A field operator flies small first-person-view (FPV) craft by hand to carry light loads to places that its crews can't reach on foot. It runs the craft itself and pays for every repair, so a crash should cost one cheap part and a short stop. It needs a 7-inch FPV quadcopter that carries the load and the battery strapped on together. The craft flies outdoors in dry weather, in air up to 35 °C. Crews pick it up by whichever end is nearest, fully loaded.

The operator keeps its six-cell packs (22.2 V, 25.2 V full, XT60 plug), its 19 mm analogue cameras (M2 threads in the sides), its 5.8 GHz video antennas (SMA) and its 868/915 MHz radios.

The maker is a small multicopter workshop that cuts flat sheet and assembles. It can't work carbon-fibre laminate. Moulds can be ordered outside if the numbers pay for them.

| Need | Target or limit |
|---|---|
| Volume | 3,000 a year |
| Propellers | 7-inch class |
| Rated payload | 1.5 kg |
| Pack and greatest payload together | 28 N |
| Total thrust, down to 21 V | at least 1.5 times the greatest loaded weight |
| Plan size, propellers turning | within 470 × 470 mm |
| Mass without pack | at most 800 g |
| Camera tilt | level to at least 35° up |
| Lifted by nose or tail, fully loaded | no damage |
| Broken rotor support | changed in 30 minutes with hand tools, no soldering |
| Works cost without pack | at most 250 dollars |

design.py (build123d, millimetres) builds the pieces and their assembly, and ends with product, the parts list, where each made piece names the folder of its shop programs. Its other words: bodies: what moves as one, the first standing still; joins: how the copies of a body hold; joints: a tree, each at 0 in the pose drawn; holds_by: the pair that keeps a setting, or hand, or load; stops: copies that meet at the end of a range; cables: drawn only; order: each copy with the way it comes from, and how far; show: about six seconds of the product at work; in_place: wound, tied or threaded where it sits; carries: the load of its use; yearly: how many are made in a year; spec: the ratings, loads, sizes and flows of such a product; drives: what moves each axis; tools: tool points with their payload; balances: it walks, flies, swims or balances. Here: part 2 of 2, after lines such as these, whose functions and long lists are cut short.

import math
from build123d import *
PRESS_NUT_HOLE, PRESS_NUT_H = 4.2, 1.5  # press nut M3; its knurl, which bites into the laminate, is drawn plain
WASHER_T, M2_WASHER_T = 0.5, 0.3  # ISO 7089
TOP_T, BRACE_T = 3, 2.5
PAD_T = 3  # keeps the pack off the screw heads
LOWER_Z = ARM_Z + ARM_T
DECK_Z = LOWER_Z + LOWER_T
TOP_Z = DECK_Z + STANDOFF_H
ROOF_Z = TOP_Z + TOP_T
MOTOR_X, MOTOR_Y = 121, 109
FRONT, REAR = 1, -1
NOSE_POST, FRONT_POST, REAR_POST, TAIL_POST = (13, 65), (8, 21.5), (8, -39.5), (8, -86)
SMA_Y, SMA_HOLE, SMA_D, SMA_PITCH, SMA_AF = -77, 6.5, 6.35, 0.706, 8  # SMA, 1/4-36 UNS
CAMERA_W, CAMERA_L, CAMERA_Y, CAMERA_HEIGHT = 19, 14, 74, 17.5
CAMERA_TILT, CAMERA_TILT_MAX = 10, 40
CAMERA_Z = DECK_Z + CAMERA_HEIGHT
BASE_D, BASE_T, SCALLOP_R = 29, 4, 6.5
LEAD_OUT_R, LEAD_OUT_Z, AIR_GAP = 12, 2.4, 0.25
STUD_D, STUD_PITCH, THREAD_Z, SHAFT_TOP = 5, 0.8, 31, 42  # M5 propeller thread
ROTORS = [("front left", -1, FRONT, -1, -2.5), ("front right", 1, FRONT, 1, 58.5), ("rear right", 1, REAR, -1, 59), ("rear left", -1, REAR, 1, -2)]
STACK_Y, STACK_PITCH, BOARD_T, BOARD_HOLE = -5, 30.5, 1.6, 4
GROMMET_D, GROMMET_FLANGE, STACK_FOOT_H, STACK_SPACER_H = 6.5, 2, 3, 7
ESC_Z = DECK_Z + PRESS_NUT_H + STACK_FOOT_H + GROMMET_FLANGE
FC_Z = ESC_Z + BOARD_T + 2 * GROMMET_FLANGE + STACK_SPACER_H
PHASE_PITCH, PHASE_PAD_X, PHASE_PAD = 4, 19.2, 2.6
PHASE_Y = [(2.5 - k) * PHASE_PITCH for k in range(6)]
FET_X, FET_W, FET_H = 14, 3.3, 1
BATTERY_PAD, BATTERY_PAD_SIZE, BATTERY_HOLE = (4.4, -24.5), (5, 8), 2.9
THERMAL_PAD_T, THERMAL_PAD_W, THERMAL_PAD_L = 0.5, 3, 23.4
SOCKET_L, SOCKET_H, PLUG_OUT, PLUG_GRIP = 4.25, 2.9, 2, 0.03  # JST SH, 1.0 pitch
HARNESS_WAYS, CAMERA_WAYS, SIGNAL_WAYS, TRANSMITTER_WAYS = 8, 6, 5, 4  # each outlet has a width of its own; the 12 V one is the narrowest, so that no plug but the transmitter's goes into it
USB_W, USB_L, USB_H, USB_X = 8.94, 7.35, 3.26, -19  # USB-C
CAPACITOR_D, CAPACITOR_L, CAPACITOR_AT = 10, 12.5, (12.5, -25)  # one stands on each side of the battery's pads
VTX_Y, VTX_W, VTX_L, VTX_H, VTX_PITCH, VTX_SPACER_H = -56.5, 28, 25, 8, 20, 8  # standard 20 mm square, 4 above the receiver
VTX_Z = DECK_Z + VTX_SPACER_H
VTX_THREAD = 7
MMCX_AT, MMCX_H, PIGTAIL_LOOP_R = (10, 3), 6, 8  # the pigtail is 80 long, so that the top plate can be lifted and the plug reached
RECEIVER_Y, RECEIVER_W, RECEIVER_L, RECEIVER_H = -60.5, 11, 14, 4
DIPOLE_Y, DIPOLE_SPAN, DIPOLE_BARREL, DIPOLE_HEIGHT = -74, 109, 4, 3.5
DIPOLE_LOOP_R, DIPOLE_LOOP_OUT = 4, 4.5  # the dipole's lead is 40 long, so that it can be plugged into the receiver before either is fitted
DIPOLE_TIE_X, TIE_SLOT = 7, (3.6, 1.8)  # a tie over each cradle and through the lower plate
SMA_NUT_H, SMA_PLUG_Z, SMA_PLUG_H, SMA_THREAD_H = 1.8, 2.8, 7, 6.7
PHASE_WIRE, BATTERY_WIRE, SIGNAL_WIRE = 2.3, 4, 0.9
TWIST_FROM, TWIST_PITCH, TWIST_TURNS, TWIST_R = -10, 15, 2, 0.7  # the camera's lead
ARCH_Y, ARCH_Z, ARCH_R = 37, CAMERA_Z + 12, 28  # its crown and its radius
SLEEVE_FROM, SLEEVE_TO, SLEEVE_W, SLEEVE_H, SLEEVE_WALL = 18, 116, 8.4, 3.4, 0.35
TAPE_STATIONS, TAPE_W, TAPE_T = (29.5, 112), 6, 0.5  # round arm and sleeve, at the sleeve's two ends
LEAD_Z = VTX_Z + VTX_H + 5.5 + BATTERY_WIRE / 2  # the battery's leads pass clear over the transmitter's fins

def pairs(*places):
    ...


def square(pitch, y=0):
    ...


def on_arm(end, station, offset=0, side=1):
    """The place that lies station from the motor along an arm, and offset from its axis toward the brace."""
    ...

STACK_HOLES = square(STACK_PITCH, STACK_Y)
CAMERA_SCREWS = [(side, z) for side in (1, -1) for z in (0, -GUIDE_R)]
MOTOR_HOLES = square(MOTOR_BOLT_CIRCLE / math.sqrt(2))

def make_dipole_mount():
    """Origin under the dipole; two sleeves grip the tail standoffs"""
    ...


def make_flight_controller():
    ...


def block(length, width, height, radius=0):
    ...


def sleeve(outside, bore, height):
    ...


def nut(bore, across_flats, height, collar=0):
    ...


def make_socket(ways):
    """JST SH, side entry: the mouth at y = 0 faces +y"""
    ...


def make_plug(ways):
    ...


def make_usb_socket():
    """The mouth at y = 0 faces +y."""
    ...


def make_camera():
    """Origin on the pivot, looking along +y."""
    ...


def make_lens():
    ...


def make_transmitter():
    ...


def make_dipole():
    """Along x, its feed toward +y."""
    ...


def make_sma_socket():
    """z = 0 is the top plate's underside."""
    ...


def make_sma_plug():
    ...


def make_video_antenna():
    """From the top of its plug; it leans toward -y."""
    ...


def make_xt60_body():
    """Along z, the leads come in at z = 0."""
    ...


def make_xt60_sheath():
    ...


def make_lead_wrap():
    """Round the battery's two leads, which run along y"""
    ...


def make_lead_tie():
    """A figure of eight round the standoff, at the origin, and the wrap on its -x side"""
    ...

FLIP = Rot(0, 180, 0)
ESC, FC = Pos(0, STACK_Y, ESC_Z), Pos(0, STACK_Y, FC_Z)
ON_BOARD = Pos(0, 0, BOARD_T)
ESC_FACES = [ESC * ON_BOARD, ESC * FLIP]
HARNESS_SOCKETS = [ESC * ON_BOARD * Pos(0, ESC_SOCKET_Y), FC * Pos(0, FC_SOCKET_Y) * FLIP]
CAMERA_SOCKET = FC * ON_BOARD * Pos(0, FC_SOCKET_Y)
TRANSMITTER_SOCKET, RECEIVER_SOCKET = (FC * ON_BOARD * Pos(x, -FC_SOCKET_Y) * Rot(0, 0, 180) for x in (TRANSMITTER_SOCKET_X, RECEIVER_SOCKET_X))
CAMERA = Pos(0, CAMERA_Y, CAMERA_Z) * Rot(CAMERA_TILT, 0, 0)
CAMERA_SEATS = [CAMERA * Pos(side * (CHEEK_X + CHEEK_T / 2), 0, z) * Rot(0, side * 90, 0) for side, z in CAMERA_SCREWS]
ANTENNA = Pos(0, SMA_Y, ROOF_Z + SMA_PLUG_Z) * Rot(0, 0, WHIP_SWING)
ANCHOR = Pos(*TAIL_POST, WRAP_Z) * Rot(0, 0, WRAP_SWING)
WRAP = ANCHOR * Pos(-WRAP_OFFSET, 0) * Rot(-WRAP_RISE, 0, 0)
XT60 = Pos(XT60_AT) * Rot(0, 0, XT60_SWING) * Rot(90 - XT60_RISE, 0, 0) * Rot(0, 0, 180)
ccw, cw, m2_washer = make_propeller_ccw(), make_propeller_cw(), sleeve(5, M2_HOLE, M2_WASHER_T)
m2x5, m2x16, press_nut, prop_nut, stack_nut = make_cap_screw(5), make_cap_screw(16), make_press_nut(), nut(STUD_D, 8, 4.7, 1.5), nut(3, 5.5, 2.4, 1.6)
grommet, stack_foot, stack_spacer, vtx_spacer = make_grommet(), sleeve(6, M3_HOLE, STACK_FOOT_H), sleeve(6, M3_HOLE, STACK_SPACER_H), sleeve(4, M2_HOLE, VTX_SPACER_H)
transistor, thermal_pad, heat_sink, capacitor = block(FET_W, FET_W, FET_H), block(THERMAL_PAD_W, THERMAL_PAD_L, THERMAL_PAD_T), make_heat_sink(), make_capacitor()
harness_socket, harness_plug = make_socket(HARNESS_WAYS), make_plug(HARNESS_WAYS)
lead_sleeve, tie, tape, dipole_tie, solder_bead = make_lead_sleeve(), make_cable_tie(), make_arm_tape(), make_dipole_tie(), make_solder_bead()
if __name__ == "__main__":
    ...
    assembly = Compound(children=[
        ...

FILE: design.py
        *[face * Pos(0, 0, FET_H + THERMAL_PAD_T) * heat_sink for face in ESC_FACES],  # Heat sink
        *[ESC * ON_BOARD * Pos(x, y) * capacitor for x, y in pairs(CAPACITOR_AT)],  # Capacitor
        *[ESC * ON_BOARD * Pos(side * PHASE_PAD_X, y) * solder_bead for side in (1, -1) for y in PHASE_Y],  # Solder bead
        FC * make_flight_controller(),  # Flight controller board-1
        FC * ON_BOARD * Pos(USB_X, 0) * Rot(0, 0, 90) * make_usb_socket(),  # USB socket-1
        *[place * harness_socket for place in HARNESS_SOCKETS],  # Harness socket
        *[place * harness_plug for place in HARNESS_SOCKETS],  # Harness plug
        CAMERA_SOCKET * make_socket(CAMERA_WAYS),  # Camera socket-1
        CAMERA_SOCKET * make_plug(CAMERA_WAYS),  # Camera plug-1
        RECEIVER_SOCKET * make_socket(SIGNAL_WAYS),  # Signal socket-1
        RECEIVER_SOCKET * make_plug(SIGNAL_WAYS),  # Signal plug-1
        TRANSMITTER_SOCKET * make_socket(TRANSMITTER_WAYS),  # Transmitter socket-1
        TRANSMITTER_SOCKET * make_plug(TRANSMITTER_WAYS),  # Transmitter plug-1
        *[Pos(x, y, z) * grommet for z in (ESC_Z, FC_Z) for x, y in STACK_HOLES],  # Grommet
        *[Pos(x, y, DECK_Z + PRESS_NUT_H) * stack_foot for x, y in STACK_HOLES],  # Stack foot
        *[Pos(x, y, ESC_Z + BOARD_T + GROMMET_FLANGE) * stack_spacer for x, y in STACK_HOLES],  # Stack spacer
        *[Pos(x, y, FC_Z + BOARD_T + GROMMET_FLANGE) * stack_nut for x, y in STACK_HOLES],  # Stack nut
        CAMERA * make_camera(),  # Camera-1
        CAMERA * make_lens(),  # Camera lens-1
        *[place * m2_washer for place in CAMERA_SEATS],  # Camera washer
        *[place * Pos(0, 0, M2_WASHER_T) * m2x5 for place in CAMERA_SEATS],  # Camera screw
        Pos(0, VTX_Y, VTX_Z) * make_transmitter(),  # Video transmitter-1
        *[Pos(x, y, DECK_Z) * vtx_spacer for x, y in square(VTX_PITCH, VTX_Y)],  # Transmitter spacer
        *[Pos(x, y, LOWER_Z) * FLIP * m2x16 for x, y in square(VTX_PITCH, VTX_Y)],  # Transmitter screw
        WRAP * make_lead_wrap(),  # Lead wrap-1
        ANCHOR * make_lead_tie(),  # Lead tie-1
        Pos(0, RECEIVER_Y, DECK_Z) * block(RECEIVER_W, RECEIVER_L, RECEIVER_H, 1),  # Receiver-1
        Pos(0, DIPOLE_Y, DECK_Z) * make_dipole_mount(),  # Dipole mount-1
        Pos(0, DIPOLE_Y, DECK_Z + DIPOLE_HEIGHT) * make_dipole(),  # Dipole antenna-1
        *[Pos(x, y, LOWER_Z) * dipole_tie for x, y in pairs((DIPOLE_TIE_X, DIPOLE_Y))],  # Dipole tie
        Pos(0, SMA_Y, TOP_Z) * make_sma_socket(),  # SMA socket-1
        Pos(0, SMA_Y, ROOF_Z) * sleeve(9.5, SMA_HOLE, WASHER_T),  # SMA washer-1
        Pos(0, SMA_Y, ROOF_Z + WASHER_T) * nut(SMA_D, SMA_AF, SMA_NUT_H),  # SMA nut-1
        ANTENNA * make_sma_plug(),  # Antenna plug-1
        ANTENNA * Pos(0, 0, SMA_PLUG_H) * make_video_antenna(),  # Video antenna-1
        XT60 * make_xt60_body(),  # Battery plug-1
        XT60 * make_xt60_sheath(),  # Battery plug sheath-1
    ])


# ---------------------------------------------------------------- product


def copies(name, first, last):
    return [f"{name}-{k}" for k in range(first, last + 1)]


def set_of(name, k, each):
    """The copies that belong to the k-th motor, brace or side."""
    return copies(name, each * (k - 1) + 1, each * k)


def way(place, point, direction, body="frame"):
    """A cable's point and direction, given in a piece's own coordinates."""
    at = (place * Pos(*point)).position
    ahead = (place * Pos(Vector(*point) + Vector(*direction).normalized())).position - at
    return [body, [round(v, 2) for v in at], [round(v, 3) for v in ahead]]


def free(point, direction):
    return way(Pos(), point, direction)


def phase_lead(side, end, k):
    """From the stator along the arm, in a loop beside the body, to its pad; k = 0 is the pad nearest the arm."""
    offset, lying = (k - 1) * (PHASE_WIRE + 0.05), LOWER_Z + SLEEVE_H / 2
    inward = [b - a for a, b in zip(on_arm(end, 0, 0, side), on_arm(end, 1, 0, side))] + [0]
    pad_y, pad_z = STACK_Y + end * PHASE_Y[k], ESC_Z + BOARD_T + PHASE_WIRE / 2
    along = [(LEAD_OUT_R, LOWER_Z + LEAD_OUT_Z), (SLEEVE_FROM - 1, lying), ((SLEEVE_FROM + SLEEVE_TO) / 2, lying), (SLEEVE_TO + 1, lying)]
    x, ahead, below, rise = {FRONT: (23.1 + 1.55 * k, 13 + 4 * k, 2.4 * k - 0.2, 0.25), REAR: (24.4 + 1.2 * k, 10 + 0.8 * k, 3 + 0.5 * k, 0.9)}[end]  # the loop's outermost point
    return [free((*on_arm(end, station, offset, side), z), inward) for station, z in along] + [
        free((side * x, pad_y + end * ahead, pad_z - below), (0.25 * side, -end, rise)), free((side * PHASE_PAD_X, pad_y, pad_z), (-side, -0.5 * end, 0))]


def battery_lead(side):
    """Up from its pad, between the rear standoffs, through the wrap at the tail, to the plug."""
    x, y, r, lying = side * BATTERY_PAD[0], STACK_Y + BATTERY_PAD[1], 3.2 * BATTERY_WIRE, side * (BATTERY_WIRE / 2 + 0.02)
    return [free((x, y, ESC_Z + BOARD_T), (0, 0, 1)), free((x, y, LEAD_Z - r), (0, 0, 1)), free((side * 2.4, y - r, LEAD_Z), (-0.1 * side, -1, 0)), free((1.2 * lying - 0.9, VTX_Y - 6.5, LEAD_Z), (-0.07, -1, 0)),
            *[way(WRAP, (lying, end * TAPE_W / 2, 0), (0, -1, 0)) for end in (1, -1)], way(XT60, (-1.2 * lying, 0, 0), (-0.1 * side, 0, 1))]


def from_plug(place, x=0, heading=1):
    return way(place, (x, PLUG_OUT, SOCKET_H / 2), (0, heading, 0))


def contact(ways, k):
    """Where a plug's k-th contact lies across it; k = 0 is the ground pin."""
    return (ways - 1) / 2 - k


def harness_wire(k):
    """A loop between the front standoffs, with slack for the grommets."""
    x = contact(HARNESS_WAYS, k)
    start, end = from_plug(HARNESS_SOCKETS[0], x), from_plug(HARNESS_SOCKETS[1], -x, -1)
    y, z, r = start[1][1] + 5, (start[1][2] + end[1][2]) / 2, (end[1][2] - start[1][2]) / 2
    return [start, free((x, y, z - r), (0, 1, 0)), free((x, y + r, z), (0, 0, 1)), free((x, y, z + r), (0, -1, 0)), end]


def twisted(k, s):
    """Where the k-th of the camera's three cores lies, s along the arch from its crown."""
    turn = math.radians(360 * (s - TWIST_FROM) / TWIST_PITCH + 120 * k - 30)
    r, slope = ARCH_R + TWIST_R * math.sin(turn), s / ARCH_R
    return Vector(TWIST_R * math.cos(turn), ARCH_Y + r * math.sin(slope), ARCH_Z - ARCH_R + r * math.cos(slope))


def camera_wire(k):
    """Twisted under the top plate's slot, in an arch that leaves slack for the tilt."""
    stations = [TWIST_FROM + n * TWIST_PITCH / 4 for n in range(4 * TWIST_TURNS + 1)]
    first, last = (free(twisted(k, s), (0, 1, -math.tan(s / ARCH_R))) for s in (stations[0], stations[-1]))  # the twist runs out here
    return [from_plug(CAMERA_SOCKET, contact(CAMERA_WAYS, k)), first, *[free(twisted(k, s), twisted(k, s + 0.1) - twisted(k, s - 0.1)) for s in stations[1:-1]], last,
            way(CAMERA, (1 - k, -CAMERA_L / 2 - 1, 0), (0, 1, 0), "camera")]


def over_capacitor(side, s):
    """Four cores side by side cross a capacitor and turn down outside the rear standoff; s counts outward from their middle."""
    z = FC_Z + BOARD_T + SOCKET_H / 2
    return [free((side * (11.2 + 1.05 * s), REAR_POST[1] + 5, z), (0.3 * side, -1, -0.1)), free((side * (12.7 + s), REAR_POST[1], z - 5.5), (0, 0, -1))]


def transmitter_wire(k):
    s = k - 1.5
    return [from_plug(TRANSMITTER_SOCKET, contact(TRANSMITTER_WAYS, k)), *over_capacitor(1, s), free((11.6 + 0.95 * s, VTX_Y + VTX_L / 2, VTX_Z + 2.8), (-0.2, -1, 0))]


def receiver_wire(k):
    s, z = 1.5 - k, DECK_Z + RECEIVER_H / 2
    return [from_plug(RECEIVER_SOCKET, contact(SIGNAL_WAYS, k)), *over_capacitor(-1, s), free((-13 - s, REAR_POST[1], z + 6), (0, 0, -1)), free((-14.1 - s, REAR_POST[1] - 6, z), (0, -1, 0)),
            free((-RECEIVER_W / 2, RECEIVER_Y + 3 - s, z), (1, -0.1, 0))]


def dipole_lead():
    """From the receiver's front end in a loop under the transmitter, and back over the receiver to the dipole's feed."""
    r, front, feed = DIPOLE_LOOP_R, RECEIVER_Y + RECEIVER_L / 2, DIPOLE_Y + 3
    turn, low, high = front + DIPOLE_LOOP_OUT, DECK_Z + RECEIVER_H - 1, DECK_Z + RECEIVER_H + 1.3
    return [free((r, front, low), (0, 1, 0)), free((r, turn, low), (0, 1, 0)), free((0, turn + r, (low + high) / 2), (-1, 0, 0.25)), free((-r, turn, high), (0, -1, 0)),
            free((0, feed + 6, high), (0, -1, 0)), free((0, feed, DECK_Z + DIPOLE_HEIGHT), (0, -1, -0.3))]


def pigtail():
    """From the SMA socket in a loop under the top plate, and down to the plug on the transmitter."""
    x, y, r = MMCX_AT[0], VTX_Y + MMCX_AT[1], PIGTAIL_LOOP_R
    high, low = TOP_Z - 2, VTX_Z + VTX_H + MMCX_H - 1.2
    drop = (high - low) / 2
    return [free((0, SMA_Y + 6, TOP_Z - 4.3), (0, 1, 0)), free((-r, y, high), (0, 1, 0)), free((0, y + r, high), (1, 0, 0)), free((r, y, high), (0, -1, 0)), free((r, y - 7, high), (0, -1, 0)),
            free(((r + x) / 2, y - 7 - drop, low + drop), (0.2, 0, -1)), free((x, y - 7, low), (0, 1, 0)), free((x, y - 1.8, low), (0, 1, 0))]


def made(folder, material, finish, **more):
    return {"folder": folder, "material": material, "finish": finish, **more}


def bought(name, material, finish, grams, **more):
    return {"bought": name, "material": material, "finish": finish, "grams": grams, **more}


def standard(name, finish="blackened steel"):
    return {"bought": name, "finish": finish}


def thread(d, pitch, start, end, male=False):
    return {"male": male, "d": d, "pitch": pitch, "from": list(start), "to": list(end)}


def put(names, source=(0, 0, 1), travel=30):
    return {"put": [names] if isinstance(names, str) else names, "from": list(source), "travel": travel}


BELOW = (0, 0, -1)
ARMS = ["Front arm-1", "Front arm-2", "Rear arm-1", "Rear arm-2"]
PROPS = ["Propeller CW-1", "Propeller CCW-1", "Propeller CW-2", "Propeller CCW-2"]
FOUR = range(1, 5)
LOCKED = [
    *[(screw, f"Motor base-{k}") for k in FOUR for screw in set_of("Motor screw", k, 4)],
    *zip(copies("Front stack screw", 1, 2) + copies("Rear stack screw", 1, 2) + copies("Arm bolt", 1, 2), copies("Plate nut", 1, 6)),
    *zip(copies("Brace screw", 1, 8), copies("Brace nut", 1, 8)),
    *zip(copies("Lip screw", 1, 2) + copies("Post bolt", 1, 4) + copies("Lip screw", 3, 4), copies("Standoff", 1, 8)),
    *zip(copies("Top screw", 1, 8), copies("Standoff", 1, 8)),
    *[(screw, f"{unit}-1") for name, unit in (("Transmitter screw", "Video transmitter"), ("Camera screw", "Camera")) for screw in copies(name, 1, 4)],
]


def motor_steps(k):
    return [put([f"{name}-{k}" for name in MOTOR_FIXED + MOTOR_TURNING]), put(set_of("Motor screw", k, 4), BELOW), put(f"Lead sleeve-{k}"),
            {"put": set_of("Arm tape", k, 2), "in_place": "wound"}, {"put": [f"Cable tie-{k}"], "in_place": "tied"}]


def bridge_steps(face, source):
    """The pads and the heat sink on one face of the speed controller."""
    return [put(set_of("Thermal pad", face, 2), source), put(f"Heat sink-{face}", source)]


CARBON = "phenolic laminate"
ALLOY = "aluminium 7075-T6"
MOTOR_UNIT = "brushless outrunner motor 2812, 900 KV, 42 A, shaft 5, balanced, with three 18 AWG leads"
MOTOR_FIXED, MOTOR_TURNING = ["Motor base", "Stator core", "Stator windings"], ["Motor shaft", "Bell cap", "Flux ring"]
CAMERA_UNIT = "FPV micro camera 19 mm, 1500 TVL, 165 deg, 5 V 0.6 W"
ANTENNA_UNIT = "video antenna 5.8 GHz, 151 mm, 3.5 dBi, SMA plug"
TIE_UNIT = "cable tie 2.5 x 100, nylon, 80 N"
TAPE_UNIT = "adhesive cloth harness tape, 6 wide, two turns"
PLUG_UNIT = "battery plug XT60H male, 60 A, 120 A burst, with sheath"
KV, STEADY_AMPS, PEAK_AMPS, PACK_VOLTS, FULL_VOLTS, PEAK_THRUST = 900, 25, 42, 22.2, 25.2, 22  # thrust in N: 20,600 rpm and 27 A on a full pack
TORQUE_PER_AMP = 60 / (2 * math.pi * KV)

product = {
    "name": "7-inch FPV quadcopter",
    "yearly": 3000,
    "pieces": {
        "Lower plate": made("lower_plate", CARBON, "#2b2c2e plastic"),
        "Belly plate": made("belly_plate", CARBON, "#2b2c2e plastic"),
        "Top plate": made("top_plate", CARBON, "#57595c plastic"),
        "Chin plate": made("chin_plate", CARBON, "#2b2c2e plastic"),
        "Tail plate": made("tail_plate", CARBON, "#2b2c2e plastic"),
        "Front arm": made("front_arm", ALLOY, "#1f1f21 anodised"),
        "Rear arm": made("rear_arm", ALLOY, "#1f1f21 anodised"),
        "Brace": made("brace", CARBON, "#434447 plastic"),
        "Camera cheek": made("camera_cheek", CARBON, "#2b2c2e plastic"),
        "Standoff": made("standoff", "aluminium 6061-T6", "black anodised"),
        "Battery pad": made("battery_pad", "rubber EPDM", "black rubber"),
        "Dipole mount": made("dipole_mount", "TPU", "black plastic"),
        "Propeller CW": made("propeller_cw", "PA6-GF30", "#28282b plastic"),
        "Propeller CCW": made("propeller_ccw", "PA6-GF30", "#28282b plastic"),
        "Speed controller board": made("speed_controller", "FR4", "black plastic"),  # its protective lacquer is left off
        "Flight controller board": made("flight_controller", "FR4", "black plastic"),
        "Heat sink": made("heat_sink", "aluminium 6063-T6", "black anodised"),
        "Top screw": standard("ISO7380 M3x8"),
        "Lip screw": standard("ISO7380 M3x10"),
        "Post bolt": standard("ISO7380 M3x18"),
        "Arm bolt": standard("ISO7380 M3x14"),
        "Front stack screw": standard("ISO10642 M3x40"),
        "Rear stack screw": standard("ISO10642 M3x40"),
        "Brace screw": standard("ISO7380 M3x10"),
        "Motor screw": standard("ISO7380 M3x10"),
        "Camera screw": standard("ISO4762 M2x5"),
        "Camera washer": standard("ISO7089 M2"),
        "Transmitter screw": standard("ISO4762 M2x16"),
        "Plate nut": standard("CLINCH M3", "zinc steel"),
        "Brace nut": standard("CLINCH M3", "zinc steel"),
        "Stack nut": standard("ISO10511 M3", "gold"),
        "Propeller nut": standard("ISO7040 M5"),
        "Motor base": bought(MOTOR_UNIT, "aluminium 7075", "#46484c anodised", 9, threads=[thread(3, 0.5, (x, y, 0), (x, y, BASE_T)) for x, y in MOTOR_HOLES]),
        "Stator core": bought(MOTOR_UNIT, "electrical steel", "dark green paint", 22),
        "Stator windings": bought(MOTOR_UNIT, "copper", "copper", 19),
        "Motor shaft": bought(MOTOR_UNIT, "stainless steel 420", "stainless steel", 7, threads=[thread(STUD_D, STUD_PITCH, (0, 0, THREAD_Z), (0, 0, SHAFT_TOP), True)]),
        "Bell cap": bought(MOTOR_UNIT, "aluminium 7075", "#46484c anodised", 4.5),
        "Flux ring": bought(MOTOR_UNIT, "steel and neodymium", "blackened steel", 19.5),
        "Lead sleeve": bought("braided cable sleeve 6 mm, 98 long", "polyester", "#18181a plastic", 0.6, flexible=True),
        "Cable tie": bought(TIE_UNIT, "pa66", "black plastic", 0.2, flexible=True),
        "Lead tie": bought(TIE_UNIT, "pa66", "black plastic", 0.2, flexible=True),
        "Dipole tie": bought(TIE_UNIT, "pa66", "black plastic", 0.2, flexible=True),
        "Arm tape": bought(TAPE_UNIT, "fabric", "#1b1b1d plastic", 0.1, flexible=True),
        "Lead wrap": bought(TAPE_UNIT, "fabric", "#1b1b1d plastic", 0.1, flexible=True),
        "Power transistor": bought("MOSFET BSZ018N04LS6, 40 V, 1.8 mOhm, 3.3 x 3.3", "epoxy", "black plastic", 0.03),
        "Thermal pad": bought("adhesive thermal pad 0.5 mm", "silicone", "grey plastic", 0.1),
        "Capacitor": bought("polymer capacitor 470 uF 35 V, low ESR, 10 x 12.5", "aluminium", "black plastic", 1.6),
        "Solder bead": bought("lead-free solder SAC305, from flux-cored wire", "tin", "chrome", 0.08),
        "USB socket": bought("USB-C socket, 16 pins", "stainless steel", "stainless steel", 0.8),
        "Harness socket": bought("JST SH socket SM08B, 8 ways", "nylon", "white plastic", 0.15),
        "Harness plug": bought("JST SH plug SHR-08V, 8 ways", "nylon", "white plastic", 0.1),
        "Camera socket": bought("JST SH socket SM06B, 6 ways", "nylon", "white plastic", 0.12),
        "Camera plug": bought("JST SH plug SHR-06V, 6 ways", "nylon", "white plastic", 0.07),
        "Signal socket": bought("JST SH socket SM05B, 5 ways", "nylon", "white plastic", 0.11),
        "Signal plug": bought("JST SH plug SHR-05V, 5 ways", "nylon", "white plastic", 0.06),
        "Transmitter socket": bought("JST SH socket SM04B, 4 ways", "nylon", "white plastic", 0.1),
        "Transmitter plug": bought("JST SH plug SHR-04V, 4 ways", "nylon", "white plastic", 0.05),
        "Grommet": bought("silicone damping grommet M3 for a 4 mm hole, 1.6 mm board", "silicone", "#e0c52a plastic", 0.15, flexible=True),
        "Stack foot": bought("round spacer M3 x 3, bore 3.2, outside 6, nylon", "nylon", "black plastic", 0.07),
        "Stack spacer": bought("round spacer M3 x 7, bore 3.2, outside 6, nylon", "nylon", "black plastic", 0.16),
        "Transmitter spacer": bought("aluminium round spacer M2 x 8, plain, outside 4", "aluminium", "black anodised", 0.2),
        "Camera": bought(CAMERA_UNIT, "aluminium", "#19191b paint", 8.5, threads=[thread(2, 0.4, (side * CAMERA_W / 2, 0, z), (side * (CAMERA_W / 2 - 4), 0, z)) for side, z in CAMERA_SCREWS]),
        "Camera lens": bought(CAMERA_UNIT, "glass", "clear", 0.5),
        "Video transmitter": bought("analogue video transmitter 5.8 GHz, 3 W output, 12 V 0.9 A, finned case", "aluminium", "black anodised", 16,
                                    threads=[thread(2, 0.4, (x, y, 0), (x, y, VTX_THREAD)) for x, y in square(VTX_PITCH)]),
        "Receiver": bought("radio control receiver 868/915 MHz, 5 V 0.5 W, in heat-shrink", "FR4", "black rubber", 1.5),
        "Dipole antenna": bought("T dipole antenna 868/915 MHz with a 40 mm U.FL lead", "copper and plastic", "#2a2a30 plastic", 3.5),
        "SMA socket": bought("SMA bulkhead socket, right angle, on an 80 mm MMCX pigtail", "brass", "gold", 4.5, threads=[thread(SMA_D, SMA_PITCH, (0, 0, 0), (0, 0, TOP_T + SMA_THREAD_H), True)]),
        "SMA washer": bought("SMA toothed lock washer 1/4", "brass", "gold", 0.15),  # its teeth are left off
        "SMA nut": bought("SMA panel nut 1/4-36", "brass", "gold", 0.4, threads=[thread(SMA_D, SMA_PITCH, (0, 0, 0), (0, 0, SMA_NUT_H))]),
        "Antenna plug": bought(ANTENNA_UNIT, "brass", "gold", 2.5, threads=[thread(SMA_D, SMA_PITCH, (0, 0, 0), (0, 0, SMA_THREAD_H - SMA_PLUG_Z + 0.6))]),
        "Video antenna": bought(ANTENNA_UNIT, "copper and plastic", "#1c1b1f plastic", 10.5),
        "Battery plug": bought(PLUG_UNIT, "nylon and brass", "#f6dc2a plastic", 3.8),
        "Battery plug sheath": bought(PLUG_UNIT, "nylon", "#55575a plastic", 0.8),
    },
    "bodies": {
        "frame": ["Lower plate-1"],
        **{f"{rotor[0]} rotor": [*[f"{name}-{k}" for name in MOTOR_TURNING], PROPS[k - 1], f"Propeller nut-{k}"] for k, rotor in zip(FOUR, ROTORS)},
        "camera": ["Camera-1", "Camera lens-1", *copies("Camera washer", 1, 4), *copies("Camera screw", 1, 4)],
    },
    "joins": [
        *[[n, "Lower plate-1", "press"] for n in copies("Plate nut", 1, 6)],
        *[[n, f"Brace-{b}", "press"] for b in (1, 2) for n in set_of("Brace nut", b, 4)],
        *[[screw, tapped, "glue"] for screw, tapped in LOCKED],
        *[[f"Cable tie-{k}", held, "tie"] for k in FOUR for held in (ARMS[k - 1], f"Lead sleeve-{k}")],
        *[[tape, held, "glue"] for k in FOUR for tape in set_of("Arm tape", k, 2) for held in (ARMS[k - 1], f"Lead sleeve-{k}")],
        *[[n, "Speed controller board-1", "solder"] for n in copies("Power transistor", 1, 24) + copies("Capacitor", 1, 2) + copies("Solder bead", 1, 12) + ["Harness socket-1"]],
        *[[n, f"Thermal pad-{p}", "glue"] for p in FOUR for n in set_of("Power transistor", p, 6) + [f"Heat sink-{(p + 1) // 2}"]],
        *[[n, "Flight controller board-1", "solder"] for n in ["USB socket-1", "Harness socket-2", "Transmitter socket-1", "Camera socket-1", "Signal socket-1"]],
        *[[f"{kind} plug-{k}", f"{kind} socket-{k}", "press"] for kind, count in (("Harness", 2), ("Camera", 1), ("Signal", 1), ("Transmitter", 1)) for k in range(1, count + 1)],  # each also gets a dab of glue
        ["Battery pad-1", "Top plate-1", "glue"],
        ["Receiver-1", "Lower plate-1", "glue"],
        *[["Lead tie-1", held, "tie"] for held in ("Standoff-7", "Lead wrap-1")],
        *[[n, held, "tie"] for n in copies("Dipole tie", 1, 2) for held in ("Dipole mount-1", "Lower plate-1")],  # they close the cradles over the dipole
        *[["Dipole mount-1", n, "press"] for n in copies("Standoff", 7, 8)],
        ["Dipole antenna-1", "Dipole mount-1", "snap"],
    ],

    "joints": [
        *[{"name": name, "type": "hinge", "on": "frame", "moves": f"{name} rotor", "at": [side * MOTOR_X, end * MOTOR_Y, LOWER_Z], "axis": [0, 0, spin]} for name, side, end, spin, _ in ROTORS],
        {"name": "camera tilt", "type": "hinge", "on": "frame", "moves": "camera", "at": [0, CAMERA_Y, CAMERA_Z], "axis": [1, 0, 0],
         "range": [-CAMERA_TILT, CAMERA_TILT_MAX - CAMERA_TILT], "holds_by": ["Camera cheek-1", "Camera-1"]},  # slacken the four screws, tilt, tighten
    ],
    "stops": [{"joint": "camera tilt", "at": at, "between": ["Camera screw-2", "Camera cheek-1"]} for at in (-CAMERA_TILT, CAMERA_TILT_MAX - CAMERA_TILT)],
    "drives": [{"joint": rotor[0], "by": [f"Stator core-{k}", f"Flux ring-{k}"], "rated": round(STEADY_AMPS * TORQUE_PER_AMP, 2), "peak": round(PEAK_AMPS * TORQUE_PER_AMP, 2),
                "speed": round(KV * PACK_VOLTS * 6), "brake": False} for k, rotor in zip(FOUR, ROTORS)],
    "tools": [{"on": "Top plate-1", "at": [0, STACK_Y, ROOF_Z + PAD_T], "payload_kg": 1.5}],  # strapped on with the pack
    "balances": True,
    # VBAT  22.2 V (25.2 full) from a six-cell pack through the XT60 plug and two 12 AWG leads: 35 A in a hover at full load, 108 A at full throttle.
    #       The flight controller reads the shunts and holds the total to the plug's rating, 60 A steadily and 120 A for 10 s; a motor's 42 A flow in its own leads as it speeds up.
    #       Speed controller: four bridges of 40 V transistors between two heat sinks (16 W and a rise of 40 K with 25 A in all four; 55 A in bursts), each with its gate driver and processor.
    #       Three 18 AWG leads go to each motor; the bridge brakes it, and reads its angle from the idle phase. Two capacitors and two 26 V suppressors take what braking feeds back.
    #       Its own 10 V (gate drivers) and 3.3 V (processors) come from VBAT. The eight-way harness carries VBAT, ground, four throttle lines and the current signal.
    # 12 V  2 A, flight controller's 36 V regulator: video transmitter (0.9 A; the plugs bear 1 A a contact), by four wires with ground, video and data; coaxial pigtail to the SMA socket.
    #       Its socket is the only one of four ways, and its supply core is orange. The plugs of camera and receiver are too wide for it.
    # 5 V   2 A, flight controller's 36 V regulator: camera (0.12 A; 5 V, ground, video), by a six-way plug that is too wide for the receiver's socket.
    # 4.7 V 1 A, from 5 V or from USB, each through its diode: receiver (0.1 A; four wires in a five-way plug, with ground and two serial lines; coaxial lead to the dipole).
    #       A TVS array at the USB socket guards its two data lines and its 5 V.
    # 3.3 V 0.3 A, from 4.7 V: processor, gyro, barometer, log memory.
    # Stop: the radio's arming switch, or loss of the link, cuts all four bridges through the flight controller. The plug is the only isolator.
    #       As on all such craft there is no fuse: the flight controller measures the pack's voltage and current, and warns the pilot on his screen.
    "cables": [
        *[{"d": PHASE_WIRE, "finish": "black rubber", "through": phase_lead(side, end, k)} for _, side, end, _, _ in ROTORS for k in range(3)],
        {"d": BATTERY_WIRE, "finish": "#d0342c plastic", "through": battery_lead(1)},
        {"d": BATTERY_WIRE, "finish": "black rubber", "through": battery_lead(-1)},
        *[{"d": SIGNAL_WIRE, "finish": f"{colour} plastic", "through": harness_wire(k)} for k, colour in enumerate(("black", "red", "white", "blue", "orange", "brown", "yellow", "green"))],
        *[{"d": SIGNAL_WIRE, "finish": f"{colour} plastic", "through": camera_wire(k)} for k, colour in enumerate(("black", "red", "yellow"))],
        *[{"d": SIGNAL_WIRE, "finish": f"{colour} plastic", "through": transmitter_wire(k)} for k, colour in enumerate(("black", "orange", "yellow", "green"))],
        *[{"d": SIGNAL_WIRE, "finish": f"{colour} plastic", "through": receiver_wire(k)} for k, colour in enumerate(("black", "red", "blue", "white"))],
        {"d": 1.1, "finish": "grey plastic", "through": dipole_lead()},
        {"d": 1.8, "finish": "black rubber", "through": pigtail()},
    ],
    "order": [
        put("Lower plate-1"), put(copies("Plate nut", 1, 6)),
        *[put(n, BELOW) for n in ARMS], put("Belly plate-1", BELOW), put(copies("Arm bolt", 1, 2), BELOW), put(copies("Front stack screw", 1, 2) + copies("Rear stack screw", 1, 2), BELOW, 45),
        put(copies("Standoff", 3, 6)), put(copies("Post bolt", 1, 4), BELOW),
        put(["Chin plate-1", "Tail plate-1"], BELOW), put(copies("Standoff", 1, 2) + copies("Standoff", 7, 8)), put(copies("Lip screw", 1, 4), BELOW),
        *[step for b in (1, 2) for step in ({"group": f"brace {b}", "steps": [put(f"Brace-{b}"), put(set_of("Brace nut", b, 4), BELOW)]}, put(f"@brace {b}", BELOW), put(set_of("Brace screw", b, 4)))],
        *[step for k in FOUR for step in motor_steps(k)],
        put("Receiver-1", travel=40), put("Dipole mount-1", travel=40), put("Dipole antenna-1", travel=40), {"put": copies("Dipole tie", 1, 2), "in_place": "tied"},
        put(copies("Transmitter spacer", 1, 4), travel=40), put("Video transmitter-1"), put(copies("Transmitter screw", 1, 4), BELOW),
        # The battery's leads and the capacitors are soldered on the bench, the motors' leads in the frame before the upper heat sink goes on
        {"group": "speed controller", "steps": [put("Speed controller board-1"), put(copies("Power transistor", 1, 12) + ["Harness socket-1"]), put(copies("Power transistor", 13, 24), BELOW),
                                                put(["Battery plug-1", "Battery plug sheath-1"]), put(copies("Capacitor", 1, 2)), put(copies("Grommet", 1, 4)), *bridge_steps(2, BELOW),
                                                put("Harness plug-1", (0, 1, 0), 6)]},
        put(copies("Stack foot", 1, 4)), put("@speed controller", travel=45), {"put": ["Lead wrap-1"], "in_place": "wound"}, {"put": ["Lead tie-1"], "in_place": "tied"},
        put(copies("Solder bead", 1, 12)), *bridge_steps(1, (0, 0, 1)), put(copies("Stack spacer", 1, 4)),
        {"group": "flight controller", "steps": [put("Flight controller board-1"), put(["USB socket-1", "Transmitter socket-1", "Camera socket-1", "Signal socket-1"]), put("Harness socket-2", BELOW), put(copies("Grommet", 5, 8)),
                                                 put("Harness plug-2", (0, 1, 0), 6)]},
        # The rear plugs pass over the capacitors while the board can still be lifted on its screws; only then do the nuts squeeze the grommets
        put("@flight controller"), put("Transmitter plug-1", (0, -1, 0), 4), put("Signal plug-1", (0, -1, 0), 4), put(copies("Stack nut", 1, 4)),
        # The cheeks are screwed to the camera on the bench, finger tight; the cage drops into the lower plate's slots as one, and is tightened at its tilt
        {"group": "camera cage", "steps": [put(["Camera-1", "Camera lens-1"]),
                                           *[put(set_of(name, k, each), (side, 0, 0), 10) for k, side in ((1, 1), (2, -1)) for name, each in (("Camera cheek", 1), ("Camera washer", 2), ("Camera screw", 2))]]},
        put("@camera cage", travel=45), put("Camera plug-1", (0, 1, 0), 4),
        {"group": "top", "steps": [put("Top plate-1"), put("SMA socket-1", BELOW), put("SMA washer-1"), put("SMA nut-1"), put("Battery pad-1")]},
        put("@top"), put(copies("Top screw", 1, 8)), put(["Antenna plug-1", "Video antenna-1"]),
        put(PROPS), put(copies("Propeller nut", 1, 4)),
    ],
    "show": [
        {"move": {"camera tilt": 25}, "seconds": 1},
        {"move": {rotor[0]: 360 for rotor in ROTORS}, "seconds": 1.5},
        {"move": {rotor[0]: 2520 for rotor in ROTORS}, "seconds": 3, "steady": True},
        {"move": {"camera tilt": 0}, "seconds": 0.8},
    ],
    "carries": [{"on": ["Battery pad-1"], "newtons": 28}],  # the pack and the greatest payload
    "spec": {"grams": 680, "volts": PACK_VOLTS, "loads": [{"on": f"Motor base-{k}", "newtons": PEAK_THRUST, "way": [0, 0, 1]} for k in FOUR]},
}
